**Kick-off: hydraulic scrap grapple for 1:14 excavators**

Our customers run model building sites where visitors drive 1:14 hydraulic excavators. They own the machines and repair them at their own bench. They want an orange-peel grapple that picks up loose metal scrap and survives daily public use, damp and grit. It is a premium product, and we plan 200 a year.

**What it must do**
- Lift one fill of scrap, up to 0.6 kg.
- Open to at least 120 mm across the points.
- Press with at least 20 N at each point when almost shut, at working pressure.
- Close in 1.5 s or less.
- Grip uneven heaps, where some points touch before others.
- Turn to any heading without winding up the carrier's hoses.
- Hang plumb with the arm tilted up to 70° in either direction.

**Limits**
- Open, it fits in a 170 mm circle; closed, in a 110 mm circle.
- Height closed: 230 mm or less, including its mounting.
- Mass empty: 800 g or less.

**What it fits**
- The carrier's arm and link take two parallel 5.5 mm pins, 32 mm apart. Their ends are 30 mm wide.
- One double-acting hydraulic service is free. It gives HLP 32 oil at 30 bar, 40 bar at most, and 0.15 l/min, through two hoses of 2.5 mm outside and 1.5 mm bore. The valve traps the oil when centred. There is no electrical supply at the arm.

**Repair**
- A damaged tine, or a worn part of its drive, is replaced alone, with hand tools and no welding.

**Our shop**
- We are a small sheet-metal and turning shop. There is no money for casting or moulding tools, and any spare must fit any grapple without hand matching.

**Design reasoning**

### What 30 bar and one service leave me

The oil supply decides most of this. One double-acting service can open and close the grapple, so nothing remains to power a slewing motor. The hardest case worked out for the structure is 40 bar with the points jammed on solid metal. The arm may drive a point harder against trapped oil; its force must be asked for and that case calculated before release. The hanging load is small: 0.63 kg of grapple and 0.6 kg of scrap make about 12 N.

| Choice | Taken | Rejected, and why |
|---|---|---|
| Drive | A cylinder for each tine, all sharing oil | One central cylinder needs the same 754 N in all, so a bore of 18 mm. It moves the tines together, and on an uneven heap the first to touch stops the rest |
| Direction | Push to close | Pulling with the same cylinder gives 113 N and 18 N at the point: under 20 N |
| Bore | 8 mm | 7 mm gives 115 N and 18 N at the point |
| Tines | Five | Six adds a tine, a cylinder, two hoses and four hose fittings; four gives fewer contacts on odd shapes |
| Turning | By hand, with oil through the swivel | Hoses straight to the cylinders would wind up; a motor has no supply |

### Tines that open to 136 and close to a point

The pivots lie 21 mm from the axis. Each point is about 60 mm from its pivot, and 72° of swing takes it from the open mouth to the centre. Open, the inner faces of the points lie on a 136 mm circle. Closed, neighbouring points stand about 0.8 mm apart.

The rod acts on a lever of 10.1 mm. Its true arm changes with angle: 5.5 mm open, 10.1 mm at best and 9.6 mm closed. At 30 bar the piston pushes 3 N/mm² × 50.3 mm² = 151 N. That gives 151 × 9.6 / 59.7 = 24 N at the point when closed, but only 14 N when fully open. I accept this, because the grip matters as the tines come together.

Each spine is a hollow box 9.5 mm wide, with two 1.5 mm sides. Solid plate of that width would weigh about three times as much as the sides. At 40 bar the point can carry 34 N. Take the sides alone, without the back and shell, at the slot for the internal web: 34 N × 51 mm on a modulus of 20 mm³ is about 87 MPa, against a yield of about 205 MPa for 304. Fatigue at the slot's welds is still to be worked out. A rolled shell, 46 mm at its widest, holds the scrap, and two folded braces back it up.

### A cylinder 10 mm across

The stroke is 11.3 mm, between eye distances of 47 and 58.3 mm. The barrel's wall is 1 mm, falling to 0.7 mm under its grooves. At 40 bar the hoop stress there is 4 × 8 / (2 × 0.7) = 23 MPa. A thicker wall would need a smaller bore or a larger gland.

The gland is a cup that screws over the barrel. The bore can therefore be honed right through, and the piston seal stays at least 1.4 mm inside the honed length. The cap is laser welded, 4.5 mm beyond the piston's lands. Even for a bare 3.95 mm rod over the full 58.3 mm, Euler's buckling load is about 6,700 N, against 201 N at peak; the steel would yield first.

Every gland's port face is milled on a master stub, and every cap is welded in a matching master bush. Any gland then lines up with any barrel, as the spares rule asks.

### Where the force goes

The cylinders push up on the head while the tines push down on the base, so the column is in tension: 5 × 201 × cos 12.8° = 980 N on 78 mm² of tube, or 13 MPa. Five M2 screws join base to column. They take about 196 N each, or 95 MPa on 2.07 mm², before any prying. They are the joint to watch in the 40 bar test, once prying and preload have been calculated.

A pivot pin sees up to about 235 N. In double shear on 2.95 mm that is 17 MPa.

### Oil through a turning joint

A 10 mm brass stem turns in an aluminium manifold with two ring galleries, one for closing and one for opening. Three O-rings, squeezed 15%, separate the galleries from each other and from the outside. A bronze washer at each end takes thrust, and a ring nut carries the grapple.

Turning it with bare hands would put fingers between tines that press with 24 N at each point, while a visitor may be at the controls. So a loose tool comes with it: a flat fork 180 mm long, cut from 2 mm sheet and deburred. Its 10.5 mm slot straddles the 9.5 mm spine of any tine, below the braces when open and above them when closed, and a sideways push turns the grapple. A hand on the last 100 mm stays over 40 mm outside the circle that the tines can reach. The tool is used with the carrier's pump stopped, so each turn interrupts the digging. It weighs 50 g, which the arm doesn't carry.

The port rows are 7.1 mm apart and staggered by 36°, which gives the fittings room. Five short hoses run to the caps and five long ones to the glands.

Above the swivel, two crossed pins let the grapple hang freely. The lower allows 82° each way, the upper 85° one way and 94° the other. Two cheeks, 30.4 mm apart, take the carrier's pins.

### Pieces and how they are made

At 200 a year, profiles cut from sheet need no tooling, and tabs in slots locate the welds. Pivot and pin holes are reamed in line after welding, so distortion does not misalign them.

| Pieces | Material | Process |
|---|---|---|
| Tine sides, web, back, shell, braces | Stainless 304, 0.8 to 1.5 mm | Laser; rolled or folded where curved; welded |
| Tine tips | Stainless 304, 8 mm | Laser, outer face ground |
| Base, head, link, adapter | Stainless 304, 1.5 to 3 mm | Laser, welded |
| Guards and ribs | Stainless 304, 1 and 3 mm | Laser; guards folded |
| Column; column foot | Stainless 304 | Sawn tube; turned |
| Barrel; cap | Stainless 304 | Turned and honed; turned and milled |
| Rod, pivot, cross and mounting pins, ring nut | Stainless 303 | Turned |
| Rod pin; keepers and turning tool | Stainless 304 | Turned; laser |
| Eye pin | Phosphor bronze | Turned |
| Gland, piston, neck | Brass C360 | Turned, milled |
| Rod eye | Nickel silver | Laser, reamed, tapped |
| Manifold | Aluminium 6061-T6, anodised | Turned, milled, drilled in a jig |
| Thrust washers | Phosphor bronze | Laser |

Bought parts are the banjos with hollow screws, elbows, straight connectors, hoses, hose nuts, O-rings, E-clips and standard screws, nut and washer.

### Building it, and taking it apart again

1. Weld the tines, base, column, link and adapter; ream and paint them.
2. Screw the base to the column from below, through holes in the floor.
3. Pin the cylinders to the head, then the tines to the base, then the rods to the tines.
4. Assemble the swivel with its elbows already aimed, and screw it down.
5. Fit banjos and hoses, bleed, and test at 40 bar.
6. Add the guards, link and adapter.

For repair, the two guards beside a cylinder come off first; then two banjos, one clipped pin and one screwed pin free it. A tine needs one clip and one M1.6 screw. The corners of each shell's root are cut away so that the next tine's pivot pin can pass under it.

### Against the targets

| Target | Verdict |
|---|---|
| 0.6 kg payload | Strength met: 12 N is about 1 MPa on the five M2 flange screws; holding loose scrap to be tested |
| Mouth 120 mm | Met: 136 mm |
| 20 N per point, almost shut | To be tested: 24 N by calculation, which holds 20 N only if friction takes less than 26 N of the 151 N push; that friction is still to be added up |
| Close in 1.5 s | Met by calculation: 2,830 mm³ at 2,500 mm³/s takes 1.1 s |
| Uneven heaps | Met: the cylinders share oil and each tine settles by itself |
| Any heading | Met by the swivel, but only by hand, with the turning tool and the pump stopped; whether seal drag keeps the heading is to be tested, and the buyer must say whether hand turning will do |
| Plumb at 70° | The pins allow 82° at the least; how far the hoses' stiffness pulls it off plumb isn't worked out yet |
| 170 mm open, 110 mm closed | Met: 154 and 96 mm |
| 230 mm high | Met: 205 mm |
| 800 g | Estimated 630 g, perhaps 720 g with all mounting parts; to be weighed |
| Single tine or cylinder replaced | Met |
| No casting or moulding tools | Met |
| Interchangeable spares | Not shown yet: the master gauges time only the cylinders' ports; hole tolerances and a reaming jig have to be set; to be proved on first parts |
| Carrier's pins and hoses | Met: holes 32 mm apart, cheeks 30.4 mm apart, fittings for 2.5 mm hose |
| Daily use, damp and grit | To be tested: each rod has one O-ring and no wiper, which the gland must gain before release |
| Premium cost | Not costed |

These weak spots stay open until they are mended or the buyer agrees to them:

- Slots of about 2 to 3 mm stay open between the closed shells below their widest part, and much wider gaps above it, so fine scrap falls through. The smallest piece to be held must be asked for.
- The pivot pins are stainless in stainless. They need grease, and their wear must be tested. Phosphor bronze, as in the eye pins, should replace them.
- A worn tip means a new tine, since it is welded.
- Twenty banjos with two O-rings each give many places to leak. Their squeeze needs a tolerance check.
- The tails of the mounting pins stand 18.6 mm proud and can catch. The pins must be shortened to end just past their keepers.

design.py (build123d, millimetres) builds the pieces and their assembly, and ends with product, the parts list, where each made piece names the folder of its shop programs. Its other words: bodies: what moves as one, the first standing still; joins: how the copies of a body hold; joints: a tree, each at 0 in the pose drawn; stops: copies that meet at the end of a range; loops: pins that close a linkage; cables: drawn only; order: each copy with the way it comes from, and how far; show: about six seconds of the product at work; stands: false if it is held, hung or bolted down; beside: lies by the product; part_of: the larger machine; carries: the load of its use; yearly: how many are made in a year; spec: the ratings, loads, sizes and flows of such a product; drives: what moves each axis; tools: tool points with their payload. Part 1 of 2:

FILE: design.py
"""Five-tine hydraulic scrap grapple for 1:14 model excavators."""
from math import acos, asin, atan2, cos, degrees, hypot, radians, sin, sqrt, tan

from build123d import *


# ---------------------------------------------------------------- general
TINES = 5
PITCH = 360 / TINES
FIRST_TINE = 18
PLAY = 0.2  # of a tab in its slot, and beside a hinged piece
RUN = 0.05  # off a shaft that runs in a reamed hole
EDGE = 0.3  # lead-in chamfers
TAB = 4
SMALL_SCREW, SMALL_CLEAR, CORE_SCREW, CORE_CLEAR, CORE_SINK = 1.6, 1.8, 2, 2.4, 4.5
PORT, PORT_PITCH = 3, 0.5  # oil ports M3 x 0.5 with a flat sealing face; a fitting's stub engages five turns
FINE, FINE_PITCH = 9, 0.5  # M9 x 0.5 for the ring nut, and the same pitch on the barrels; four turns engage, under 10 MPa in shear
CORD, GROOVE_W, SLIDING_SQUEEZE = 1, 1.3, 0.15  # O-rings that slide
PIN, PIN_HEAD, PIN_TAIL = 3, 5, 0.9
PIN_PLAY = 0.4  # between a welded fork and its pin's clip
SEAL_LEAD = 0.2  # chamfers that an O-ring slides over
CLIP_ROOT, CLIP_D, CLIP_T, CLIP_GROOVE = 1.9, 4.5, 0.5, 0.55  # DIN 6799 - 1.9

# ---------------------------------------------------------------- tine: x outward and y up from its pivot, z across
PIVOT_R, PIVOT_Z = 21, 35.5
SWING = 72
LEVER = Vector(3.5, 9.5)
ROD_PIN, ROD_PIN_SPIGOT, ROD_BOSS_R = 4, 3.4, 5.2
SPINE_W, SIDE_T, SKIN_T = 9.5, 1.5, 1
SPINE_GAP = SPINE_W - 2 * SIDE_T
BELLY, BELLY_R = Vector(24, -15.5), 24
ROOT_R = BELLY.length - BELLY_R
BACK, BACK_R, BACK_SLOPE, BACK_END = Vector(24, -13.5), 32, 7.5, -15
KNUCKLE_R, KNUCKLE_FLAT = 11, 1.2
WEB_X, WEB_TAB, WEB_TAB_Y = 19, 3, 13
TIP_H, TIP_T, TIP_W, POINT_T, POINT_W = 9.5, 8, 12.6, 4.5, 1.6
TIP_Y = TIP_H - PIVOT_Z
SHELL_ARC = 135
SHELL_ROOT_W, SHELL_WAIST_AT, SHELL_WAIST_R = 22, 35.5, 25
SHELL_CORNER_L, SHELL_CORNER_W = 4, 2.5  # off the root's corners, to let the next tine's pivot pin pass
SHELL_WING_W, SHELL_WING_AT, SHELL_WING_R = 48.6, 17.5, 6
BRACE_T, BRACE_AT, BRACE_SPREAD, BRACE_PEAK, BRACE_REACH = 0.8, 39, 26, 31.6, 21
KEEPER_T, KEEPER_R, KEEPER_TAIL_R, KEEPER_L, KEEPER_ANGLE = 1, 3.2, 2, 6.8, 21

# ---------------------------------------------------------------- base and column
EAR_T, EAR_R, EAR_IN, EAR_OUT, EAR_TAB_X = 1.5, 4.3, 8.9, 17.6, 13.3
EAR_Y = SPINE_W / 2 + PLAY
DECK_T, DECK_Z, FLOOR_HOLE = 1.5, 41.7, 5
FLOOR_Z = PIVOT_Z - EAR_R - DECK_T
COLUMN_Z = DECK_Z + DECK_T
COLUMN_D, COLUMN_WALL = 18, 1.5
COLUMN_BORE = COLUMN_D - 2 * COLUMN_WALL
FOOT_D, FOOT_T, FOOT_SPIGOT, FOOT_PILOT, FOOT_PILOT_L, FOOT_SCREW_R, VENT = 29, 2.5, 1, 11, 1, 12.2, 8
HEAD_Z, HEAD_T, HEAD_D = 94.5, 2, 33
HEAD_EAR_R, HEAD_EAR_H, HEAD_EAR_OUT, HEAD_TAB, HEAD_TAB_X = 3.4, 8, 15.8, 3, 12.4
RIB_T, RIB_THREAD, RIB_DRILLED = 3, 3.8, 5
RIB_UP, RIB_DOWN, RIB_END, RIB_ROOT, RIB_WEB = 23, 16.5, 1.5, 7.5, 9

# ---------------------------------------------------------------- guard
GUARD_T, GUARD_FOLD_R, GUARD_FOLD_Z = 1, 28.4, 65.4
GUARD_TOP_W, GUARD_W, GUARD_FOOT_W, GUARD_CORNER = 14, 20.4, 7.6, 0.8
GUARD_UP, GUARD_UP_LEAN, GUARD_DOWN, GUARD_DOWN_LEAN = 28, 20.5, 19.5, 17.5
GUARD_SCREWS = (4.2, 11.8)
GUARD_HOLE, GUARD_HOLE_SPAN, GUARD_HOLE_AT = 1.3, 5.8, 14

# ---------------------------------------------------------------- cylinder: z from the rod pin, ports toward x
LEAN, EYES = 12.8, 47
BARREL_D, END_D, PORT_FACE = 10, 11.5, 5
BORE, ROD = 8, 4
GLAND_Z, CAP_Z, CAP_RING, CAP_TOP = 6.7, 36.2, 0.8, 43
GLAND_TOP = 19.5
OPEN_PORT_Z, CLOSE_PORT_Z = 11.5, 40
SEAM_AT, SEAM_W, SEAM_ROOT = 1.1, 0.5, 9.6  # the groove that sets off the barrel's welded rim
BARREL_Z, GLAND_FLAT_TOP, GLAND_ROOM, GLAND_GUIDE = 14.9, 14.4, 5, 3.2
GLAND_CORD, GLAND_SEAL_AT, GLAND_SEAL_W, GLAND_SEAL_ROOT, GLAND_SEAL_SEAT = 0.5, 3.1, 0.8, 9.4, 10.1
GLAND_RUN_OUT, GLAND_THREAD_TOP, GLAND_LEAD = 1.1, 3, 0.55
GLAND_RELIEF, GLAND_RELIEF_W = 10.1, 0.8
ROD_SEAL_D, ROD_SEAL_AT = 5.55, 1
BARREL_PILOT, BARREL_PILOT_L, BARREL_MOUTH, BARREL_LEAD, BARREL_RELIEF, BARREL_RELIEF_L = 9.4, 0.8, 8.5, 0.7, 8.2, 4
PISTON_L, PISTON_LAND, PISTON_HEAD, PISTON_THREAD, PISTON_DRILLED, PISTON_SLOT = 7.6, 2.1, 6.5, 4.85, 5.6, 0.8
PISTON_ROOT = round(BORE - 2 * (CORD - SLIDING_SQUEEZE), 2)
ROD_THREAD, ROD_STUD, ROD_RELIEF, ROD_RELIEF_W = 3, 4.1, 2.3, 1.1
ROD_SLOT_W, ROD_SLOT_DEPTH = 0.5, 0.8  # for a screwdriver 0.5 x 3
ROD_EYE_R, ROD_EYE_W, ROD_EYE_L, ROD_EYE_SHANK = 3.5, 6, 6.4, 5
CAP_EYE_R, CAP_EYE_W, CAP_WAY, CAP_THREAD = 3, 4, 2.5, 3.4
HEAD_EAR_Y = CAP_EYE_W / 2 + PLAY

# ---------------------------------------------------------------- manifold and neck
MANIFOLD_Z = HEAD_Z + HEAD_T
MANIFOLD_D, MANIFOLD_H, FLANGE_D, FLANGE_T, FLANGE_SCREW_R = 18, 17.5, 31, 2, 12.4
OPEN_ROW, CLOSE_ROW, SPOT_W, SPOT_FACE = 5.9, 13, 6, 8.4
STEM, STEM_SEALS, GALLERY_D, GALLERY_W = 10, (2.4, 9.5, 15.9), 12, 3.2
STEM_ROOT = round(STEM - 2 * (CORD - SLIDING_SQUEEZE), 2)
WASHER_D, WASHER_T, END_PLAY = 14, 0.5, 0.2
RING_NUT_T, RING_NUT_HOLE, RING_NUT_HOLE_R, STEM_RELIEF, STEM_RELIEF_W = 3.3, 1, 5.75, 8.3, 1.1
DRILLING, DRILLING_X, DRILLING_Y, CROSS_DRILLING, PLUG_THREAD = 2.5, 1.6, 1.2, 1.5, 3.8
NECK_D, NECK_FLAT, NECK_TOP, ELBOW_Z = 13.5, 5.5, 23.8, 21.2
ELBOW_THREAD, ELBOW_DRILLED = 3.6, 4.5
LUG_R, LUG_W, WAIST_R, HANGER_Z, HANGER_PIN = 5, 8.6, 3, 31.5, 4
NECK_Z = MANIFOLD_H + WASHER_T + END_PLAY
STEM_END = -WASHER_T - RING_NUT_T
DRILLING_L = ELBOW_Z - STEM_END

# ---------------------------------------------------------------- cross link and adapter: heights above the hanger pin
NECK_TURN, TIPPED = -126, 82
LINK_T, LINK_W, LINK_L, LINK_LOW, LINK_HIGH, LINK_EAR_R, LINK_BLEND_R = 1.5, 12, 30, 6.7, 14.8, 3.7, 6
LINK_GAP = LINK_W - 2 * LINK_T
LINK_WEB_L, LINK_WEB_TAB, LINK_SLIT_W, LINK_SLIT_L = 10, 5.5, 0.7, 1.5
CROSS_PIN_Z = 21.5
ADAPTER_T, ADAPTER_Z, ADAPTER_L = 3, 28.7, 39
ADAPTER_EDGE = [(15.5, 8.5), (16.5, 9.7), (16.5, 11.5), (19.5, 13.5), (19.5, 22.5), (-5, 21.5), (-7, 23.5), (-19.5, 23.5)]
ADAPTER_HOLES = [(11.2, 9.4, 2.5), (11.2, 4.3, 2.5), (-12.5, 11.8, 3)]
ADAPTER_CENTRE_HOLE = 5
CHEEK_Y = LINK_L / 2 + PLAY
CHEEK_LUG_R, CHEEK_TONGUE, CHEEK_BOSS_R, CHEEK_SADDLE_R = 4.3, 14, 7, 30
MOUNT_X, MOUNT_Z = (11, -21), 45
MOUNT_PIN, MOUNT_PIN_L, MOUNT_HEAD, MOUNT_HEAD_T, MOUNT_GROOVE, MOUNT_GROOVE_W, MOUNT_TAIL = 5.5, 55, 8.3, 2, 4.3, 1.1, 1.2
MOUNT_DISH, MOUNT_DISH_DEPTH = 5, 0.2
MOUNT_NOTCH_W, MOUNT_KEEPER_SHIFT = 1.6, 0.9
MOUNT_KEEPER_R, MOUNT_KEEPER_HOLE, MOUNT_KEEPER_TAIL_R, MOUNT_KEEPER_L = 4.2, 6, 2.2, 8

# ---------------------------------------------------------------- turning tool
TOOL_T, TOOL_L, TOOL_W, TOOL_CORNER, TOOL_HOLE = 2, 180, 18, 1, 5
TOOL_SLOT_W, TOOL_SLOT_L = SPINE_W + 1, 6.5  # the spine stands at least 6.9 proud of the shell, falling to 5.8 in the last 4 above its tip

# ---------------------------------------------------------------- bought fittings for hose 2.5 x 1.5
HOSE, FITTING, BANJO_D, BANJO_H, BANJO_WAY = 2.5, 5, 5.5, 5.8, 3.4
PORT_CORD, PORT_RECESS, PORT_RECESS_DEPTH = 0.6, 4.5, 0.48  # an O-ring in each face of a banjo: squeezed 20% when metal meets metal
NIPPLE, NIPPLE_L, BARB, BARB_L, OIL_WAY, PORT_STUB = 4, 2.4, 1.8, 2.1, 1.1, 2.5
NUT_D, NUT_L, NUT_GAP = 4.9, 4.4, 0.2
SCREW_IN_STUB, ELBOW_GAP = 3, PORT_PITCH / 2  # an elbow is turned back from its face, by less than a turn, to aim it
BANJO_SCREW_L = BANJO_H + PORT_STUB  # tight, its tip stays 0.5 from a gland's rod
HOSE_AT = NIPPLE_L + BARB_L

UP = (Align.CENTER, Align.CENTER, Align.MIN)
DOWN = (Align.CENTER, Align.CENTER, Align.MAX)


def polar(length, angle):
    return Vector(length * cos(radians(angle)), length * sin(radians(angle)))


def bearing(vector):
    return degrees(atan2(vector.Y, vector.X))


def tap_drill(thread):
    return {1.6: 1.25, 2: 1.6, 3: 2.5, FINE: FINE - FINE_PITCH, BARREL_D: BARREL_D - FINE_PITCH}[thread]


# ---------------------------------------------------------------- sizes that follow
EYE = LEVER + polar(EYES, 90 + LEAN)
STROKE = round((EYE - LEVER.rotate(Axis.Z, -SWING)).length - EYES, 2)
PISTON_Z = BARREL_Z + STROKE
PISTON_SKIRT = 2 * PISTON_LAND + GROOVE_W
CAP_SPIGOT = CAP_Z - PISTON_Z - PISTON_L
KEEPER_SCREW = LEVER + polar(KEEPER_L, KEEPER_ANGLE)
PIVOT_GRIP = 2 * (EAR_Y + EAR_T) + PIN_PLAY
EYE_GRIP = 2 * (HEAD_EAR_Y + EAR_T) + PIN_PLAY
ADAPTER_W = 2 * (CHEEK_Y + ADAPTER_T)
CROSS_GRIP = ADAPTER_W + PIN_PLAY
MOUNT_NOTCH_Z, MOUNT_NOTCH_R = ADAPTER_W + (KEEPER_T - MOUNT_NOTCH_W) / 2, MOUNT_KEEPER_HOLE / 2 - RUN
PIVOT_HEAD_T, THIN_HEAD_T = 2, 1

# The tine's back: a straight from the rod boss, a knuckle, a short flat, the long arc and a straight tab.
BACK_ALONG, BACK_NORMAL = polar(1, BACK_SLOPE), polar(1, 90 + BACK_SLOPE)
BOSS_TOP = LEVER + BACK_NORMAL * ROD_BOSS_R
BACK_START = BOSS_TOP + BACK_ALONG * ((WEB_X - BOSS_TOP.X) / BACK_ALONG.X - PLAY)
KNUCKLE_OFF = hypot(BACK_R - KNUCKLE_R, KNUCKLE_FLAT)
KNUCKLE_WAY = 90 + BACK_SLOPE - degrees(acos(((BOSS_TOP - BACK).dot(BACK_NORMAL) - KNUCKLE_R) / KNUCKLE_OFF))
KNUCKLE = BACK + polar(KNUCKLE_OFF, KNUCKLE_WAY)
KNUCKLE_END = KNUCKLE_WAY - degrees(asin(KNUCKLE_FLAT / KNUCKLE_OFF))
BACK_TAIL = ((BACK + polar(BACK_R, BACK_END)).Y - TIP_Y) / cos(radians(BACK_END))

# The wing brace: a ridge from the spine's side down to the shell, and a facet to each side of it.
RIDGE_TOP = Vector(BRACE_PEAK, 0, SPINE_W / 2)
RIDGE = (Vector(BELLY_R, 0, BRACE_REACH) - RIDGE_TOP).normalized()
BRACE_HEEL = polar(BELLY_R, BRACE_SPREAD) - Vector(BRACE_PEAK, 0)
FACET = (BRACE_HEEL - RIDGE * BRACE_HEEL.dot(RIDGE)).normalized()
BRACE_FOLD = 2 * degrees(acos(FACET.Y))
BRACE_SETBACK = BRACE_T * tan(radians(BRACE_FOLD / 2))

GUARD_FOLD = GUARD_UP_LEAN + GUARD_DOWN_LEAN
GUARD_RISE, GUARD_OUT = polar(1, 90 + GUARD_UP_LEAN), polar(1, GUARD_UP_LEAN)
GUARD_ORIGIN = Vector(GUARD_FOLD_R, GUARD_FOLD_Z) + GUARD_RISE * (2 * GUARD_T * tan(radians(GUARD_FOLD / 2)))
RIB_ORIGIN = GUARD_ORIGIN - GUARD_OUT * GUARD_T


# ================================================================ sketches that several pieces share
def half_section(points):
    """The section of a turned piece, from (radius, z) points."""
    with BuildSketch(Plane.XZ) as section:
        Polygon(*points, align=None)
    return section.sketch


def groove(outer, root, start, width):
    return [(outer / 2, start), (root / 2, start), (root / 2, start + width), (outer / 2, start + width)]


def tangent(point, centre, radius, side):
    """Where a line from the point touches a circle; side 1 lies anticlockwise of the point."""
    away = Vector(point) - centre
    return centre + polar(radius, bearing(away) + side * degrees(acos(radius / away.length)))


def teardrop(head, tail, length):
    flank = degrees(acos((head - tail) / length))
    end = Vector(length, 0)
    with BuildSketch() as shape:
        with BuildLine():
            ThreePointArc(polar(head, flank), (-head, 0), polar(head, -flank))
            Line(polar(head, -flank), end + polar(tail, -flank))
            ThreePointArc(end + polar(tail, -flank), (length + tail, 0), end + polar(tail, flank))
            Line(end + polar(tail, flank), polar(head, flank))
        make_face()
    return shape.sketch


def folded(first, second, thickness, angle, start, end):
    """Two flanges, each drawn from y = 0 outward, on a bend along x whose inside radius is one thickness."""
    hinge = Axis((0, 0, 2 * thickness), (1, 0, 0))
    with BuildPart() as sheet:
        extrude(first.mirror(Plane.XZ), thickness, dir=(0, 0, 1))
        with BuildSketch(Plane.XZ):
            with Locations((start, 0)):
                Rectangle(end - start, thickness, align=Align.MIN)
        revolve(axis=hinge, revolution_arc=angle)
        extrude(second.rotate(hinge, angle), thickness, dir=Vector(0, 0, 1).rotate(Axis.X, angle))
    return sheet.part


def radial(angle, radius, z):
    """A place on a round piece, z pointing outward and x anticlockwise."""
    return Plane(polar(radius, angle) + Vector(0, 0, z), x_dir=polar(1, angle + 90), z_dir=polar(1, angle)).location


def mouths(piece, size, along=Axis.Z):
    """The edges of a piece's bores of one size, in order along an axis."""
    return piece.edges().filter_by(GeomType.CIRCLE).filter_by(lambda edge: abs(2 * edge.radius - size) < 1e-6).sort_by(along)


def nose_lead_ins(radius, thickness, start=0, arc=180):
    """What two chamfers take off a round nose about z, between z = 0 and its thickness, to lead a tongue into its fork."""
    with BuildPart() as waste:
        for face, inward in ((0, 1), (thickness, -1)):
            wedge = half_section([(radius - 2 * EDGE, face - inward * EDGE), (radius + EDGE, face - inward * EDGE), (radius + EDGE, face + 2 * inward * EDGE)])
            revolve(wedge.rotate(Axis.Z, start), revolution_arc=arc)
    return waste.part


# ================================================================ tine
def back_points(depth):
    """The ends of the back's straights and arcs, at a depth under its outer face."""
    knuckle, arc = KNUCKLE_R - depth, BACK_R - depth
    heel = BACK + polar(arc, BACK_END)
    return [BACK_START - BACK_NORMAL * depth, KNUCKLE + BACK_NORMAL * knuckle, KNUCKLE + polar(knuckle, KNUCKLE_END),
            BACK + polar(arc, KNUCKLE_END), heel, heel + polar(BACK_TAIL, BACK_END - 90)]


def tine_side_outline():
    outer, inner = back_points(0), back_points(SKIN_T)
    flank = bearing(LEVER) + degrees(acos((ROOT_R - ROD_BOSS_R) / LEVER.length))
    belly_start, belly_end = polar(ROOT_R, bearing(BELLY)), BELLY + Vector(BELLY_R, 0)
    before, behind = BACK_ALONG * (-PLAY / 2), BACK_ALONG * (TAB + PLAY / 2)
    toe = inner[4] + polar((inner[4].Y - TIP_Y) / cos(radians(BACK_END)), BACK_END - 90)
    notch = BACK_END + degrees(PLAY / BACK_R)
    with BuildSketch() as side:
        with BuildLine():
            Polyline(BOSS_TOP, outer[0] + before, inner[0] + before, inner[0] + behind, outer[0] + behind, outer[1])
            RadiusArc(outer[1], outer[2], KNUCKLE_R)
            Line(outer[2], outer[3])
            RadiusArc(outer[3], BACK + polar(BACK_R, notch), BACK_R)
            Polyline(BACK + polar(BACK_R, notch), BACK + polar(BACK_R - SKIN_T, notch), toe, (belly_end.X, TIP_Y), belly_end)
            RadiusArc(belly_end, belly_start, -BELLY_R)
            ThreePointArc(belly_start, (0, -ROOT_R), polar(ROOT_R, flank))
            Line(polar(ROOT_R, flank), LEVER + polar(ROD_BOSS_R, flank))
            RadiusArc(LEVER + polar(ROD_BOSS_R, flank), BOSS_TOP, ROD_BOSS_R)
        make_face()
        with Locations((WEB_X + SKIN_T / 2, WEB_TAB_Y)):
            Rectangle(SKIN_T + PLAY, WEB_TAB + PLAY, mode=Mode.SUBTRACT)
    return side.sketch


def make_tine_side():
    with BuildPart() as side:
        extrude(tine_side_outline(), SIDE_T, dir=(0, 0, 1))
        for centre, size in (((0, 0), PIN), (LEVER, ROD_PIN), (KEEPER_SCREW, SMALL_SCREW)):
            with Locations(centre):
                Hole(size / 2)
        chamfer([mouths(side, PIN)[-1], mouths(side, ROD_PIN)[0]], EDGE)  # on the face that each pin comes from
    return side.part


def make_tine_back():
    outer, inner = back_points(0), back_points(SKIN_T)
    with BuildPart() as back:
        with BuildSketch():
            with BuildLine():
                for face in (outer, inner):
                    Line(face[0], face[1])
                    RadiusArc(face[1], face[2], (face[1] - KNUCKLE).length)
                    Line(face[2], face[3])
                    RadiusArc(face[3], face[4], (face[3] - BACK).length)
                    Line(face[4], face[5])
                Line(outer[0], inner[0])
                Line(outer[5], inner[5])
            make_face()
        extrude(amount=SPINE_GAP / 2, both=True)
        with BuildSketch():  # tabs, in the notches of the sides
            Polygon(inner[0], inner[0] + BACK_ALONG * TAB, outer[0] + BACK_ALONG * TAB, outer[0], align=None)
            Polygon(inner[4], inner[5], outer[5], outer[4], align=None)
        extrude(amount=SPINE_W / 2, both=True)
    return back.part


def tine_web_outline():
    low = BELLY.Y + sqrt(BELLY_R**2 - (BELLY.X - WEB_X - SKIN_T) ** 2) + PLAY / 2
    high = back_points(SKIN_T)[0].Y - PLAY / 2
    with BuildSketch() as web:
        with Locations((0, (low + high) / 2 - WEB_TAB_Y)):
            Rectangle(SPINE_GAP, high - low)
        Rectangle(SPINE_W, WEB_TAB)
    return web.sketch


def make_tine_web():
    with BuildPart() as web:
        extrude(tine_web_outline(), SKIN_T)
    return web.part


SHELL_MID_R = BELLY_R - SKIN_T / 2


def shell_edge():
    """One edge of the shell laid flat: x from where its roll begins toward the root, y from its middle."""
    root = radians(SHELL_ARC) * SHELL_MID_R
    with BuildLine() as edge:
        Polyline((TIP_Y - BELLY.Y, TIP_W / 2), (SHELL_WING_AT, SHELL_WING_W / 2), (SHELL_WAIST_AT, SHELL_ROOT_W / 2),
                 (root - SHELL_CORNER_L, SHELL_ROOT_W / 2), (root, SHELL_ROOT_W / 2 - SHELL_CORNER_W))
        fillet(edge.vertices().sort_by(Axis.X)[2], SHELL_WAIST_R)
        fillet(edge.vertices().sort_by(Axis.X)[1], SHELL_WING_R)
    return edge.edges().sort_by(Axis.X)


def make_tine_shell():
    def station(point):
        turn = degrees(max(point.X, 0) / SHELL_MID_R)
        across = Plane(polar(SHELL_MID_R, turn) + Vector(0, min(point.X, 0)), x_dir=polar(1, turn), z_dir=polar(1, turn + 90))
        return Face.make_rect(3 * SKIN_T, 2 * point.Y, across)

    flank, *rest = shell_edge()
    toe, shoulder = sorted((flank @ 0, flank @ 1), key=lambda point: point.X)
    roll_start = toe + (shoulder - toe) * (toe.X / (toe.X - shoulder.X))
    with BuildPart() as trim:  # the flat outline, wrapped round the roll
        loft([station(toe), station(roll_start)])
        for edge in (Edge.make_line(roll_start, shoulder), *rest):
            loft([station(point) for point in sorted((edge @ (k / 5) for k in range(6)), key=lambda point: point.X)])
    with BuildPart() as shell:
        with BuildSketch(Plane.XZ) as section:
            with Locations((SHELL_MID_R, 0)):
                Rectangle(SKIN_T, SHELL_WING_W)
        revolve(axis=Axis.Z, revolution_arc=SHELL_ARC)
        extrude(section.sketch, -toe.X, dir=(0, -1, 0))
        add(trim.part, mode=Mode.INTERSECT)
    return shell.part


def brace_corners():
    """One facet: its start at the spine, the apex, a point on the shell and the heel."""
    def on_shell(out):
        along = (sqrt(BELLY_R**2 - (out * FACET.Y) ** 2) - BRACE_PEAK - out * FACET.X) / RIDGE.X
        return along, out - BRACE_SETBACK

    heel = BRACE_HEEL.dot(FACET)
    return (BRACE_HEEL.dot(RIDGE) * BRACE_SETBACK / heel, 0), on_shell(BRACE_SETBACK), on_shell(heel / 2), on_shell(heel)


def brace_facet():
    start, apex, middle, heel = brace_corners()
    with BuildSketch() as facet:
        with BuildLine():
            Polyline(heel, start, apex)
            ThreePointArc(apex, middle, heel)
        make_face()
    return facet.sketch


def make_wing_brace():
    start, apex, *_ = brace_corners()
    return folded(brace_facet(), brace_facet(), BRACE_T, BRACE_FOLD, start[0], apex[0])


def tip_outline():
    with BuildSketch() as arrow:
        Polygon((-POINT_W / 2, 0), (POINT_W / 2, 0), (TIP_W / 2, TIP_H), (-TIP_W / 2, TIP_H), align=None)
    return arrow.sketch


def make_tine_tip():
    with BuildPart() as tip:
        extrude(tip_outline(), TIP_T)
        with BuildSketch(Plane.YZ):  # the outer face slopes to the point
            Polygon((0, POINT_T), (TIP_H, TIP_T), (0, TIP_T), align=None)
        extrude(amount=TIP_W, both=True, mode=Mode.SUBTRACT)
    return tip.part


# ================================================================ pins and keepers
def clip_end(grip):
    """A pin's end with the groove for its E-clip."""
    r, end = (PIN - RUN) / 2, grip + CLIP_GROOVE + PIN_TAIL
    return [*groove(2 * r, CLIP_ROOT, grip, CLIP_GROOVE), (r, end - EDGE), (r - EDGE, end), (0, end)]


def clip_pin_profile(grip, head):
    """A headed pin; z = 0 under the head."""
    return [(0, -head), (PIN_HEAD / 2 - EDGE, -head), (PIN_HEAD / 2, EDGE - head), (PIN_HEAD / 2, 0), ((PIN - RUN) / 2, 0), *clip_end(grip)]


def make_pivot_pin():
    with BuildPart() as pin:
        revolve(half_section(clip_pin_profile(PIVOT_GRIP, PIVOT_HEAD_T)))
    return pin.part


def make_eye_pin():
    with BuildPart() as pin:
        revolve(half_section(clip_pin_profile(EYE_GRIP, THIN_HEAD_T)))
    return pin.part


def make_cross_pin():
    end = clip_end(CROSS_GRIP / 2)
    with BuildPart() as pin:
        revolve(half_section(end + [(r, -z) for r, z in end[::-1]]))
    return pin.part


def make_rod_pin():
    with BuildPart() as pin:
        Cylinder((ROD_PIN - RUN) / 2, SPINE_W + EDGE, align=UP)
        chamfer(pin.edges().sort_by(Axis.Z)[-1], EDGE)
        Cylinder(ROD_PIN_SPIGOT / 2, KEEPER_T, align=DOWN)
    return pin.part


def keeper_outline():
    with BuildSketch() as keeper:
        add(teardrop(KEEPER_R, KEEPER_TAIL_R, KEEPER_L))
        Circle((ROD_PIN_SPIGOT + PLAY / 2) / 2, mode=Mode.SUBTRACT)
        with Locations((KEEPER_L, 0)):
            Circle(SMALL_CLEAR / 2, mode=Mode.SUBTRACT)
    return keeper.sketch


def make_pin_keeper():
    with BuildPart() as keeper:
        extrude(keeper_outline(), KEEPER_T, dir=(0, 0, 1))
    return keeper.part


def make_mounting_pin():
    r, head = (MOUNT_PIN - RUN) / 2, MOUNT_HEAD / 2
    with BuildPart() as pin:
        revolve(half_section([(0, -MOUNT_HEAD_T), (head - 2 * EDGE, -MOUNT_HEAD_T), (head, 2 * EDGE - MOUNT_HEAD_T), (head, 0), (r, 0),
                              *groove(2 * r, MOUNT_GROOVE, MOUNT_PIN_L - MOUNT_TAIL - MOUNT_GROOVE_W, MOUNT_GROOVE_W),
                              (r, MOUNT_PIN_L - EDGE), (r - EDGE, MOUNT_PIN_L), (0, MOUNT_PIN_L)]))
        with Locations((0, 0, -MOUNT_HEAD_T)):
            Cylinder(MOUNT_DISH / 2, MOUNT_DISH_DEPTH, align=UP, mode=Mode.SUBTRACT)
        with BuildSketch(Plane.XY.offset(MOUNT_NOTCH_Z)):  # the keeper's notch, in one side, just beyond the adapter's far cheek
            Circle(head)
            with Locations((-MOUNT_KEEPER_SHIFT, 0)):
                Circle(MOUNT_NOTCH_R, mode=Mode.SUBTRACT)
        extrude(amount=MOUNT_NOTCH_W, mode=Mode.SUBTRACT)
    return pin.part


def mounting_keeper_outline():
    with BuildSketch() as keeper:
        add(teardrop(MOUNT_KEEPER_R, MOUNT_KEEPER_TAIL_R, MOUNT_KEEPER_L))
        Circle(MOUNT_KEEPER_HOLE / 2, mode=Mode.SUBTRACT)
        with Locations((MOUNT_KEEPER_L, 0)):
            Circle(SMALL_CLEAR / 2, mode=Mode.SUBTRACT)
    return keeper.sketch


def make_mounting_keeper():
    with BuildPart() as keeper:
        extrude(mounting_keeper_outline(), KEEPER_T, dir=(0, 0, 1))
    return keeper.part


# ================================================================ base
def base_plate_outline():
    """Ten-sided, with a slot for each ear."""
    corners = [Vector(EAR_OUT, side * (EAR_Y + EAR_T)).rotate(Axis.Z, k * PITCH) for k in range(TINES) for side in (-1, 1)]
    with BuildSketch() as plate:
        Polygon(*corners, align=None)
        with PolarLocations(EAR_TAB_X, TINES):
            with GridLocations(0, 2 * EAR_Y + EAR_T, 1, 2):
                Rectangle(TAB + PLAY, EAR_T + PLAY, mode=Mode.SUBTRACT)
    return plate.sketch


def base_floor_outline():
    with BuildSketch() as floor:
        add(base_plate_outline())
        with PolarLocations(FOOT_SCREW_R, TINES):  # let the core screws and their key through
            Circle(FLOOR_HOLE / 2, mode=Mode.SUBTRACT)
    return floor.sketch


def make_base_floor():
    with BuildPart() as floor:
        extrude(base_floor_outline(), DECK_T)
    return floor.part


def base_deck_outline():
    with BuildSketch() as deck:
        add(base_plate_outline())
        Circle((FOOT_PILOT + PLAY) / 2, mode=Mode.SUBTRACT)
        with PolarLocations(FOOT_SCREW_R, TINES):
            Circle(CORE_CLEAR / 2, mode=Mode.SUBTRACT)
    return deck.sketch


def make_base_deck():
    with BuildPart() as deck:
        extrude(base_deck_outline(), DECK_T)
    return deck.part


def base_ear_outline():
    """About the tine's pivot."""
    inner, top = EAR_IN - PIVOT_R, DECK_Z - PIVOT_Z
    with BuildSketch() as ear:
        with BuildLine():
            Polyline(polar(EAR_R, 100), (EAR_OUT - PIVOT_R, top), (inner, top), (inner, -EAR_R), (0, -EAR_R))
            ThreePointArc((0, -EAR_R), (EAR_R, 0), polar(EAR_R, 100))
        make_face()
        with Locations((EAR_TAB_X - PIVOT_R, (top - EAR_R) / 2)):
            Rectangle(TAB, top + EAR_R + 2 * DECK_T)
    return ear.sketch


def make_base_ear():
    with BuildPart() as ear:
        extrude(base_ear_outline(), EAR_T, dir=(0, 0, 1))
        Hole(PIN / 2)
        chamfer(mouths(ear, PIN)[-1], EDGE)
        add(nose_lead_ins(EAR_R, EAR_T, -90), mode=Mode.SUBTRACT)
    return ear.part


# ================================================================ column
COLUMN_L = HEAD_Z - COLUMN_Z - FOOT_T


def make_column():
    with BuildPart() as column:
        Cylinder(COLUMN_D / 2, COLUMN_L, align=UP)
        Hole(COLUMN_BORE / 2)
    return column.part


def make_column_foot():
    with BuildPart() as foot:
        Cylinder(FOOT_D / 2, FOOT_T, align=UP)
        Cylinder(COLUMN_BORE / 2 - PLAY, FOOT_T + FOOT_SPIGOT, align=UP)
        Cylinder(FOOT_PILOT / 2, FOOT_PILOT_L, align=DOWN)
        rims = foot.edges().filter_by(GeomType.CIRCLE).sort_by(Axis.Z)
        chamfer([rims[0], rims[-1]], EDGE)
        Hole(VENT / 2)
        with PolarLocations(FOOT_SCREW_R, TINES):
            Hole(CORE_SCREW / 2)
    return foot.part


def head_plate_outline():
    with BuildSketch() as plate:
        Circle(HEAD_D / 2)
        Circle(COLUMN_BORE / 2, mode=Mode.SUBTRACT)
        with PolarLocations(HEAD_TAB_X, TINES):
            with GridLocations(0, 2 * HEAD_EAR_Y + EAR_T, 1, 2):
                Rectangle(HEAD_TAB + PLAY, EAR_T + PLAY, mode=Mode.SUBTRACT)
    return plate.sketch


def make_head_plate():
    with BuildPart() as plate:
        extrude(head_plate_outline(), HEAD_T)
        with PolarLocations(FLANGE_SCREW_R, TINES):
            Hole(CORE_SCREW / 2)
    return plate.part


def head_ear_outline():
    """About the cylinder's upper pin; its inner edge leads the cylinder's thrust into the column."""
    x, top, centre = PIVOT_R + EYE.X, HEAD_Z - PIVOT_Z - EYE.Y, Vector(0, 0)
    column = sqrt((COLUMN_D / 2) ** 2 - HEAD_EAR_Y**2) - x
    heel, outer = (column, top - HEAD_EAR_H), (HEAD_EAR_OUT - x, top)
    left, right = tangent(heel, centre, HEAD_EAR_R, 1), tangent(outer, centre, HEAD_EAR_R, -1)
    with BuildSketch() as ear:
        with BuildLine():
            Polyline(right, outer, (column, top), heel, left)
            ThreePointArc(left, (HEAD_EAR_R, 0), right)
        make_face()
        with Locations((HEAD_TAB_X - x, top + HEAD_T / 2)):
            Rectangle(HEAD_TAB, HEAD_T)
    return ear.sketch


def make_head_ear():
    with BuildPart() as ear:
        extrude(head_ear_outline(), EAR_T, dir=(0, 0, 1))
        Hole(PIN / 2)
        chamfer(mouths(ear, PIN)[-1], EDGE)
    return ear.part


def guard_rib_outline():
    """A web from the column, and an arm behind each flange of the guard; the origin lies where the guard's fold begins."""
    fall, setback = polar(1, -90 - GUARD_DOWN_LEAN), GUARD_T * tan(radians(GUARD_FOLD / 2))
    knee = (fall - GUARD_RISE) * setback
    top, toe, end = GUARD_RISE * RIB_UP, knee + fall * RIB_DOWN, Vector(RIB_END, 0)
    column, shoulder = COLUMN_D / 2 - RIB_ORIGIN.X, top.X * RIB_WEB / top.Y - RIB_ROOT
    with BuildSketch() as rib:
        Polygon((column, 0), (-RIB_ROOT, 0), toe - end, toe, knee, (0, 0), top, top - end, (shoulder, RIB_WEB), (column, RIB_WEB), align=None)
    return rib.sketch


def make_guard_rib():
    with BuildPart() as rib:
        extrude(guard_rib_outline(), RIB_T)
        with Locations(*[Plane(GUARD_RISE * at + Vector(0, 0, RIB_T / 2), z_dir=GUARD_OUT) for at in GUARD_SCREWS]):
            Hole(SMALL_SCREW / 2, RIB_THREAD)
            Hole(tap_drill(SMALL_SCREW) / 2, RIB_DRILLED)
    return rib.part


def guard_flange(length, end, holes, size):
    with BuildSketch() as flange:
        Polygon((-GUARD_W / 2, 0), (GUARD_W / 2, 0), (end / 2, length), (-end / 2, length), align=None)
        fillet(flange.vertices().group_by(Axis.Y)[-1], GUARD_CORNER)
        with Locations(*holes):
            Circle(size / 2, mode=Mode.SUBTRACT)
    return flange.sketch


def guard_flanges():
    return (guard_flange(GUARD_UP, GUARD_TOP_W, [(0, at) for at in GUARD_SCREWS], SMALL_CLEAR),
            guard_flange(GUARD_DOWN, GUARD_FOOT_W, [(side * GUARD_HOLE_SPAN / 2, GUARD_HOLE_AT) for side in (-1, 1)], GUARD_HOLE))


def make_guard():
    return folded(*guard_flanges(), GUARD_T, GUARD_FOLD, -GUARD_W / 2, GUARD_W / 2)


# ================================================================ cylinder
# The gland is a cup that screws home over the barrel's end, so the piston's lands and seal stay in the honed bore from stop to stop,
# and 4.5 short of the cap's weld. The barrel's grooves go no deeper than its thread and leave 0.7 of wall,
# which at 40 bar bears 25 MPa round and 11 along.
# The gland's thread runs at full depth into a relief, so that the barrel's end seats on the gland's floor.
BARREL_L, GLAND_L, GLAND_FLOOR, ROD_L = CAP_Z - BARREL_Z, GLAND_TOP - GLAND_Z, BARREL_Z - GLAND_Z, PISTON_Z - ROD_EYE_L
BARREL_THREAD_AT, HONED_TO = BARREL_PILOT_L + (BARREL_D - BARREL_PILOT) / 2, BARREL_L - BARREL_RELIEF_L


def make_barrel():
    r, pilot, relief = BARREL_D / 2, BARREL_PILOT / 2, BARREL_RELIEF / 2
    with BuildPart() as barrel:
        revolve(half_section([
            (BARREL_MOUTH / 2, 0), (pilot, 0), (pilot, BARREL_PILOT_L), (r, BARREL_THREAD_AT),
            *groove(BARREL_D, GLAND_SEAL_ROOT, GLAND_SEAL_AT, GLAND_SEAL_W), *groove(BARREL_D, SEAM_ROOT, BARREL_L - SEAM_AT - SEAM_W, SEAM_W),
            (r, BARREL_L), (relief, BARREL_L), (relief, HONED_TO + SEAL_LEAD), (BORE / 2, HONED_TO), (BORE / 2, BARREL_LEAD)]))
    return barrel.part


def make_cap():
    top, eye, port = CAP_TOP - CAP_Z, EYES - CAP_Z, CLOSE_PORT_Z - CAP_Z
    with BuildPart() as cap:
        Cylinder(END_D / 2, top, align=UP)
        Cylinder((BARREL_RELIEF - RUN) / 2, CAP_SPIGOT, align=DOWN)  # centres the barrel and stops the piston
        chamfer(cap.edges().sort_by(Axis.Z)[0], EDGE)
        with BuildSketch(Plane.XZ):  # the eye
            with Locations((0, (top + eye) / 2)):
                SlotCenterToCenter(eye - top, 2 * CAP_EYE_R, rotation=90)
            with Locations((0, eye)):
                Circle(PIN / 2, mode=Mode.SUBTRACT)
        extrude(amount=CAP_EYE_W / 2, both=True)
        chamfer(mouths(cap, PIN), EDGE)
        with Locations(Plane.XZ.shift_origin((0, 0, eye)).offset(-CAP_EYE_W / 2)):
            add(nose_lead_ins(CAP_EYE_R, CAP_EYE_W), mode=Mode.SUBTRACT)
        with Locations((PORT_FACE, 0, CAP_RING)):  # the port's sealing face
            Box(END_D, END_D, top, align=(Align.MIN, Align.CENTER, Align.MIN), mode=Mode.SUBTRACT)
        Hole(CAP_WAY / 2, port + PORT / 4)
        with Locations(radial(0, PORT_FACE, port)):
            Hole(PORT / 2, CAP_THREAD)
            Hole(tap_drill(PORT) / 2, PORT_FACE)
    return cap.part


def make_gland():
    r, seat, core = END_D / 2, GLAND_SEAL_SEAT / 2, tap_drill(BARREL_D) / 2
    low, high = GLAND_FLOOR + GLAND_RUN_OUT, GLAND_FLOOR + GLAND_THREAD_TOP
    with BuildPart() as gland:
        revolve(half_section([
            (ROD / 2 + EDGE, 0), (r - EDGE, 0), (r, EDGE), (r, GLAND_L), (seat + SEAL_LEAD, GLAND_L), (seat, GLAND_L - GLAND_LEAD),
            (seat, high), (BARREL_D / 2, high), (BARREL_D / 2, low),
            (GLAND_RELIEF / 2, low), (GLAND_RELIEF / 2, low - GLAND_RELIEF_W), (core, low - GLAND_RELIEF_W), (core, GLAND_FLOOR),
            (GLAND_ROOM / 2, GLAND_FLOOR), (GLAND_ROOM / 2, GLAND_GUIDE), (ROD / 2, GLAND_GUIDE),
            *groove(ROD, ROD_SEAL_D, ROD_SEAL_AT, GROOVE_W)[::-1], (ROD / 2, EDGE)]))
        with PolarLocations(PORT_FACE, 2):  # the port's sealing face, and a flat behind it for a 10 mm spanner
            Box(END_D, END_D, GLAND_FLAT_TOP - GLAND_Z, align=(Align.MIN, Align.CENTER, Align.MIN), mode=Mode.SUBTRACT)
        with Locations(radial(0, PORT_FACE, OPEN_PORT_Z - GLAND_Z)):
            Hole(PORT / 2, PORT_FACE)
    return gland.part


def make_piston():
    """Its thread is blind, so that no oil passes along it; the slot takes a screwdriver and lets the oil in under the cap."""
    r = (BORE - RUN) / 2
    with BuildPart() as piston:
        revolve(half_section([(0, 0), (r - EDGE, 0), (r, EDGE), *groove(2 * r, PISTON_ROOT, PISTON_LAND, GROOVE_W), (r, PISTON_SKIRT - EDGE),
                              (r - EDGE, PISTON_SKIRT), (PISTON_HEAD / 2, PISTON_SKIRT), (PISTON_HEAD / 2, PISTON_L), (0, PISTON_L)]))
        Hole(ROD_THREAD / 2, PISTON_THREAD)
        Hole(tap_drill(ROD_THREAD) / 2, PISTON_DRILLED)
        with Locations((0, 0, PISTON_L)):
            Box(BORE, PISTON_SLOT, PISTON_SLOT, align=DOWN, mode=Mode.SUBTRACT)
    return piston.part


def make_rod():
    """Both ends are alike, each slotted for a screwdriver; flats would cut the rod seal."""
    r, stud = (ROD - RUN) / 2, ROD_THREAD / 2
    end = [(0, -ROD_STUD), (stud - EDGE, -ROD_STUD), (stud, EDGE - ROD_STUD), *groove(ROD_THREAD, ROD_RELIEF, -ROD_RELIEF_W, ROD_RELIEF_W)[:3],
           (r - SEAL_LEAD, 0), (r, 2 * SEAL_LEAD)]
    with BuildPart() as rod:
        revolve(half_section(end + [(x, ROD_L - z) for x, z in end[::-1]]))
        with Locations((0, 0, ROD_L + ROD_STUD), Pos(0, 0, -ROD_STUD) * Rot(180, 0, 0)):
            Box(ROD, ROD_SLOT_W, ROD_SLOT_DEPTH, align=DOWN, mode=Mode.SUBTRACT)
    return rod.part


def rod_eye_outline():
    with BuildSketch() as eye:
        Circle(ROD_EYE_R)
        Rectangle(ROD_EYE_SHANK, ROD_EYE_L, align=(Align.CENTER, Align.MIN))
    return eye.sketch


def make_rod_eye():
    with BuildPart() as eye:
        extrude(rod_eye_outline(), ROD_EYE_W)
        Hole(ROD_PIN / 2)
        chamfer(mouths(eye, ROD_PIN), EDGE)
        add(nose_lead_ins(ROD_EYE_R, ROD_EYE_W, 180), mode=Mode.SUBTRACT)
        with Locations(radial(90, ROD_EYE_L, ROD_EYE_W / 2)):
            Hole(ROD_THREAD / 2, ROD_EYE_L)
    return eye.part


# ================================================================ swivel
OPEN_PORTS = [radial((k + 0.5) * PITCH, SPOT_FACE, OPEN_ROW) for k in range(TINES)]
CLOSE_PORTS = [radial(k * PITCH, SPOT_FACE, CLOSE_ROW) for k in range(TINES)]
OIL_WAYS = [(1, OPEN_ROW), (-1, CLOSE_ROW)]  # the stem's side that each lies on, and the gallery that it feeds
WAIST = Vector(sqrt((LUG_R + WAIST_R) ** 2 - (HANGER_Z - NECK_TOP - WAIST_R) ** 2), NECK_TOP + WAIST_R)


def make_manifold():
    with BuildPart() as manifold:
        Cylinder(FLANGE_D / 2, FLANGE_T, align=UP)
        Cylinder(MANIFOLD_D / 2, MANIFOLD_H, align=UP)
        Hole(STEM / 2)
        chamfer(manifold.edges().filter_by(GeomType.CIRCLE).group_by(Axis.Z)[-1], EDGE)
        for row in (OPEN_ROW, CLOSE_ROW):  # ring galleries, chamfered to let the seals pass
            flank = [(STEM / 2 - EDGE, GALLERY_W / 2 + 2 * EDGE), (STEM / 2 + EDGE, GALLERY_W / 2), (GALLERY_D / 2, GALLERY_W / 2)]
            revolve(half_section([(r, row - z) for r, z in flank] + [(r, row + z) for r, z in flank[::-1]]), mode=Mode.SUBTRACT)
        with Locations(*OPEN_PORTS, *CLOSE_PORTS):
            Box(MANIFOLD_D / 2, SPOT_W, FITTING, align=UP, mode=Mode.SUBTRACT)
            Hole(PORT / 2, SPOT_FACE)
        with Locations((0, 0, FLANGE_T)):
            with PolarLocations(FLANGE_SCREW_R, TINES):
                CounterSinkHole(CORE_CLEAR / 2, CORE_SINK / 2, counter_sink_angle=90)
    return manifold.part


def lug_outline():
    """The lug and its waist, seen along the hanger pin."""
    pin = Vector(0, HANGER_Z)
    blend = pin + (WAIST - pin).normalized() * LUG_R
    with BuildSketch() as lug:
        with BuildLine():
            Line((-WAIST.X, NECK_TOP), (WAIST.X, NECK_TOP))
            RadiusArc((WAIST.X, NECK_TOP), blend, WAIST_R)
            ThreePointArc(blend, (0, HANGER_Z + LUG_R), (-blend.X, blend.Y))
            RadiusArc((-blend.X, blend.Y), (-WAIST.X, NECK_TOP), WAIST_R)
        make_face()
    return lug.sketch


def make_neck():
    r = (STEM - RUN) / 2
    with BuildPart() as blank:
        Cylinder(NECK_D / 2, 2 * (HANGER_Z + LUG_R + 1))
    with BuildPart() as neck:
        revolve(half_section([
            (0, STEM_END), (FINE / 2 - EDGE, STEM_END), (FINE / 2, STEM_END + EDGE),
            *groove(FINE, STEM_RELIEF, -WASHER_T - STEM_RELIEF_W, STEM_RELIEF_W)[:3], (r, -WASHER_T),
            *[point for z in STEM_SEALS for point in groove(2 * r, STEM_ROOT, z - GROOVE_W / 2, GROOVE_W)],
            (r, NECK_Z), (NECK_D / 2, NECK_Z), (NECK_D / 2, NECK_TOP), (0, NECK_TOP)]))
        extrude(Plane.YZ * lug_outline(), LUG_W / 2, both=True)
        add(blank.part, mode=Mode.INTERSECT)
        with Locations(radial(0, 0, HANGER_Z)):
            Hole(HANGER_PIN / 2)
        chamfer(mouths(neck, HANGER_PIN), EDGE)
        with Locations(radial(0, -LUG_W / 2, HANGER_Z)):
            add(nose_lead_ins(LUG_R, LUG_W), mode=Mode.SUBTRACT)
        for side, row in OIL_WAYS:
            way = Vector(DRILLING_X, DRILLING_Y) * side
            with Locations(Plane((side * NECK_FLAT, way.Y, ELBOW_Z), z_dir=(side, 0, 0))):  # the elbow's face and port
                Box(NECK_D, NECK_D, NECK_D, align=UP, mode=Mode.SUBTRACT)
                Hole(PORT / 2, ELBOW_THREAD)
                Hole(tap_drill(PORT) / 2, ELBOW_DRILLED)
            with Locations((way.X, way.Y, STEM_END)):  # drilled from below and plugged
                Hole(DRILLING / 2, DRILLING_L)
                Hole(PORT / 2, PLUG_THREAD)
            with Locations(radial(bearing(way), STEM / 2, row)):
                Hole(CROSS_DRILLING / 2, STEM / 2 - way.length)
    return neck.part


def thrust_washer_outline():
    with BuildSketch() as washer:
        Circle(WASHER_D / 2)
        Circle((STEM + PLAY) / 2, mode=Mode.SUBTRACT)
    return washer.sketch


def make_thrust_washer():
    with BuildPart() as washer:
        extrude(thrust_washer_outline(), WASHER_T)
    return washer.part


def make_ring_nut():
    with BuildPart() as nut:
        Cylinder(WASHER_D / 2, RING_NUT_T, align=UP)
        chamfer(nut.edges().filter_by(GeomType.CIRCLE), EDGE)
        Hole(FINE / 2)
        with PolarLocations(RING_NUT_HOLE_R, 2):  # for a pin spanner
            Hole(RING_NUT_HOLE / 2)
    return nut.part


# ================================================================ cross link and adapter
def link_side_outline():
    """About the hanger pin."""
    rise = LINK_LOW - LINK_BLEND_R
    centre = Vector(sqrt((LINK_EAR_R + LINK_BLEND_R) ** 2 - rise**2), rise)
    blend, half = centre.normalized() * LINK_EAR_R, LINK_L / 2
    with BuildSketch() as side:
        with BuildLine():
            Polyline((centre.X, LINK_LOW), (half, LINK_LOW), (half, LINK_HIGH), (-half, LINK_HIGH), (-half, LINK_LOW), (-centre.X, LINK_LOW))
            RadiusArc((-centre.X, LINK_LOW), (-blend.X, blend.Y), LINK_BLEND_R)
            ThreePointArc((-blend.X, blend.Y), (0, -LINK_EAR_R), blend)
            RadiusArc(blend, (centre.X, LINK_LOW), LINK_BLEND_R)
        make_face()
        with Locations((0, LINK_LOW + LINK_T / 2)):
            Rectangle(LINK_WEB_TAB + PLAY, LINK_T + PLAY, mode=Mode.SUBTRACT)
        with Locations((0, LINK_HIGH)):
            Rectangle(LINK_SLIT_W, LINK_SLIT_L, align=(Align.CENTER, Align.MAX), mode=Mode.SUBTRACT)
    return side.sketch


def make_link_side():
    with BuildPart() as side:
        extrude(link_side_outline(), LINK_T, dir=(0, 0, 1))
        Hole(HANGER_PIN / 2)
        chamfer(mouths(side, HANGER_PIN)[-1], EDGE)
    return side.part


def link_end_outline():
    """About the cross pin."""
    with BuildSketch() as end:
        Circle(LINK_GAP / 2)
        Rectangle(LINK_GAP, CROSS_PIN_Z - LINK_LOW, align=(Align.CENTER, Align.MAX))
    return end.sketch


def make_link_end():
    with BuildPart() as end:
        extrude(link_end_outline(), LINK_T)
        Hole(PIN / 2)
        chamfer(mouths(end, PIN)[-1], EDGE)
        add(nose_lead_ins(LINK_GAP / 2, LINK_T), mode=Mode.SUBTRACT)
    return end.part


def link_web_outline():
    with BuildSketch() as web:
        Rectangle(LINK_GAP, LINK_WEB_L)
        Rectangle(LINK_W, LINK_WEB_TAB)
    return web.sketch


def make_link_web():
    with BuildPart() as web:
        extrude(link_web_outline(), LINK_T)
    return web.part


def adapter_base_outline():
    with BuildSketch() as base:
        Polygon(*ADAPTER_EDGE, *[(x, -y) for x, y in ADAPTER_EDGE[::-1]], align=None)
        fillet(base.vertices(), ADAPTER_T / 3)
        Circle(ADAPTER_CENTRE_HOLE / 2, mode=Mode.SUBTRACT)
        for x, y, size in ADAPTER_HOLES:
            with Locations((x, y), (x, -y)):
                Circle(size / 2, mode=Mode.SUBTRACT)
        with GridLocations(0, 2 * CHEEK_Y + ADAPTER_T, 1, 2):
            Rectangle(CHEEK_TONGUE + PLAY, ADAPTER_T + PLAY, mode=Mode.SUBTRACT)
    return base.sketch


def make_adapter_base():
    with BuildPart() as base:
        extrude(adapter_base_outline(), ADAPTER_T)
    return base.part


MOUNTS = [Vector(x, MOUNT_Z - CROSS_PIN_Z) for x in MOUNT_X]

# A mounting pin goes in up to its head. Its keeper slips over the tail, is pushed sideways into the notch and screwed here, on the far cheek.
# The head takes a knock one way; the other way presses the keeper flat on the cheek. The tail and its end groove stand free
MOUNT_SCREWS = [mount + polar(MOUNT_KEEPER_L - MOUNT_KEEPER_SHIFT, way) for mount, way in zip(MOUNTS, (-135, -45))]


def adapter_cheek_outline():
    """About the cross pin; the lug passes down through the base."""
    under, centre = ADAPTER_Z - CROSS_PIN_Z, Vector(0, 0)
    seat, half, (front, rear) = under + ADAPTER_T, CHEEK_TONGUE / 2, MOUNTS
    saddle = (front + rear) / 2 + Vector(0, sqrt((CHEEK_BOSS_R + CHEEK_SADDLE_R) ** 2 - ((front - rear).length / 2) ** 2))
    dip = [mount + (saddle - mount).normalized() * CHEEK_BOSS_R for mount in MOUNTS]
    nose, tail = tangent((ADAPTER_L / 2, seat), front, CHEEK_BOSS_R, 1), tangent((-ADAPTER_L / 2, seat), rear, CHEEK_BOSS_R, -1)
    left, right = tangent((-half, under), centre, CHEEK_LUG_R, 1), tangent((half, under), centre, CHEEK_LUG_R, -1)
    with BuildSketch() as cheek:
        with BuildLine():
            Polyline(right, (half, under), (half, seat), (ADAPTER_L / 2, seat), nose)
            RadiusArc(nose, dip[0], -CHEEK_BOSS_R)
            RadiusArc(dip[0], dip[1], CHEEK_SADDLE_R)
            ThreePointArc(dip[1], rear - Vector(CHEEK_BOSS_R, 0), tail)
            Polyline(tail, (-ADAPTER_L / 2, seat), (-half, seat), (-half, under), left)
            ThreePointArc(left, (0, -CHEEK_LUG_R), right)
        make_face()
    return cheek.sketch


def make_adapter_cheek():
    with BuildPart() as cheek:
        extrude(adapter_cheek_outline(), ADAPTER_T, dir=(0, 0, 1))
        Hole(PIN / 2)
        with Locations(*MOUNTS):
            Hole(MOUNT_PIN / 2)
        with Locations(*MOUNT_SCREWS):
            Hole(SMALL_SCREW / 2)
        chamfer([mouths(cheek, PIN)[-1], *mouths(cheek, MOUNT_PIN)], EDGE)
    return cheek.part


# ================================================================ turning tool
def turning_tool_outline():
    """A fork for a tine's spine, with a hole to hang it by."""
    with BuildSketch() as tool:
        Rectangle(TOOL_L, TOOL_W)
        with Locations((-TOOL_L / 2, 0)):
            Rectangle(2 * TOOL_SLOT_L, TOOL_SLOT_W, mode=Mode.SUBTRACT)
        fillet(tool.vertices(), TOOL_CORNER)
        with Locations(((TOOL_L - TOOL_W) / 2, 0)):
            Circle(TOOL_HOLE / 2, mode=Mode.SUBTRACT)
    return tool.sketch


def make_turning_tool():
    with BuildPart() as tool:
        extrude(turning_tool_outline(), TOOL_T, dir=(0, 0, 1))
    return tool.part


# ================================================================ bought parts
def hexagon(across, z=0):
    with BuildSketch(Plane.XY.offset(z)) as shape:
        RegularPolygon(across / 2, 6, major_radius=False)
    return shape.sketch


def nipple_profile(start, barb=BARB_L, bulge=0):
    """The thread for a hose nut and the barb beyond it."""
    root, end = start + NIPPLE_L, start + NIPPLE_L + barb
    ridge = [(BARB / 2, end - 1.6), (BARB / 2 + bulge, end - 1.4)] if bulge else [(BARB / 2, end - 0.8)]
    return [(0, start), (NIPPLE / 2, start), (NIPPLE / 2, root), (BARB / 2, root), *ridge, (BARB / 2 - 0.15, end), (0, end)]


def fitting_block(size, height, way):
    """A block on z = 0 with its hose nipple along x, at the height of its oil way."""
    along = Plane.YZ.location
    with BuildPart() as nipple:
        revolve(half_section(nipple_profile(size / 2)))
    with BuildPart() as block:
        Box(size, size, height, align=UP)
        fillet(block.edges().filter_by(Axis.Z), 0.4)
        with Locations(Pos(0, 0, way) * along):
            add(nipple.part)
            Cylinder(OIL_WAY / 2, size / 2 + HOSE_AT, align=UP, mode=Mode.SUBTRACT)
    return block.part


def make_banjo():
    with BuildPart() as banjo:
        add(fitting_block(BANJO_D, BANJO_H, BANJO_WAY))
        with BuildSketch():  # round behind its screw
            SlotCenterPoint((HOSE_AT, 0), (0, 0), BANJO_D)
        extrude(amount=BANJO_H, mode=Mode.INTERSECT)
        Hole((PORT + RUN) / 2)
        with Locations((0, 0, BANJO_WAY)):
            Cylinder(2.1, 2.4, mode=Mode.SUBTRACT)
        with Locations((0, 0, 0), (0, 0, BANJO_H)):
            Hole(PORT_RECESS / 2, PORT_RECESS_DEPTH)
    return banjo.part


def make_banjo_screw():
    with BuildPart() as screw:
        revolve(half_section([(0, 0), (2.8, 0), (2.8, 1.2), (2.4, 1.5), (0, 1.5)]))
        extrude(hexagon(FITTING), 1.5, mode=Mode.INTERSECT)
        with Locations((0, 0, 1.5)):
            Box(6, 0.7, 0.7, align=DOWN, mode=Mode.SUBTRACT)
        Cylinder(PORT / 2, BANJO_SCREW_L, align=DOWN)
        with Locations((0, 0, -1.6)):
            Cylinder(0.75, BANJO_SCREW_L, align=DOWN, mode=Mode.SUBTRACT)
        with Locations(radial(0, 0, BANJO_WAY - BANJO_H)):
            Hole(OIL_WAY / 2)
    return screw.part


def make_elbow():
    with BuildPart() as elbow:
        add(fitting_block(FITTING, FITTING, FITTING / 2))
        Cylinder(PORT / 2, SCREW_IN_STUB, align=DOWN)
        Hole(0.75, FITTING / 2 + 0.8)
    return elbow.part


def make_connector():
    with BuildPart() as connector:
        extrude(hexagon(FITTING), 2.5)
        revolve(half_section(nipple_profile(2.5, 4, 0.2)))
        Cylinder(PORT / 2, SCREW_IN_STUB, align=DOWN)
        Hole(OIL_WAY / 2)
    return connector.part


def make_hose_nut():
    with BuildPart() as nut:
        Cylinder(NUT_D / 2 + RUN, NUT_L, align=UP)
        chamfer(nut.edges().filter_by(GeomType.CIRCLE), EDGE)
        with BuildSketch():  # a fine straight knurl
            Polygon(*[polar(NUT_D / 2 - 0.05 * (k % 2), 9 * k) for k in range(40)], align=None)
        extrude(amount=NUT_L, mode=Mode.INTERSECT)
        Hole(NIPPLE / 2, NIPPLE_L + 0.6)
        Hole(HOSE / 2 + RUN)
    return nut.part


def make_ring(bore, outside, thickness):
    with BuildPart() as ring:
        Cylinder(outside / 2, thickness, align=UP)
        Hole(bore / 2)
    return ring.part


def make_o_ring(bore, cord=CORD):
    with BuildPart() as ring:
        Torus((bore + cord) / 2, cord / 2)
    return ring.part


def make_cap_screw(size, length):
    with BuildPart() as screw:
        Cylinder({1.6: 3, 2: 3.8}[size] / 2, size, align=UP)
        Cylinder(size / 2, length, align=DOWN)
        rims = screw.edges().filter_by(GeomType.CIRCLE).sort_by(Axis.Z)
        chamfer([rims[0], rims[-1]], size / 10)
        extrude(hexagon(1.5, size), -0.55 * size, mode=Mode.SUBTRACT)
    return screw.part


def make_flange_screw():
    with BuildPart() as screw:
        revolve(half_section([(0, -4), (0.8, -4), (1, -3.8), (1, -1.24), (2.24, 0), (0, 0)]))
        extrude(hexagon(1.3), -0.88, mode=Mode.SUBTRACT)
    return screw.part


def make_plug():
    with BuildPart() as plug:
        Cylinder(PORT / 2, 3, align=DOWN)
        chamfer(plug.edges().sort_by(Axis.Z)[0], 0.35)
        extrude(hexagon(1.5), -1.2, mode=Mode.SUBTRACT)
    return plug.part
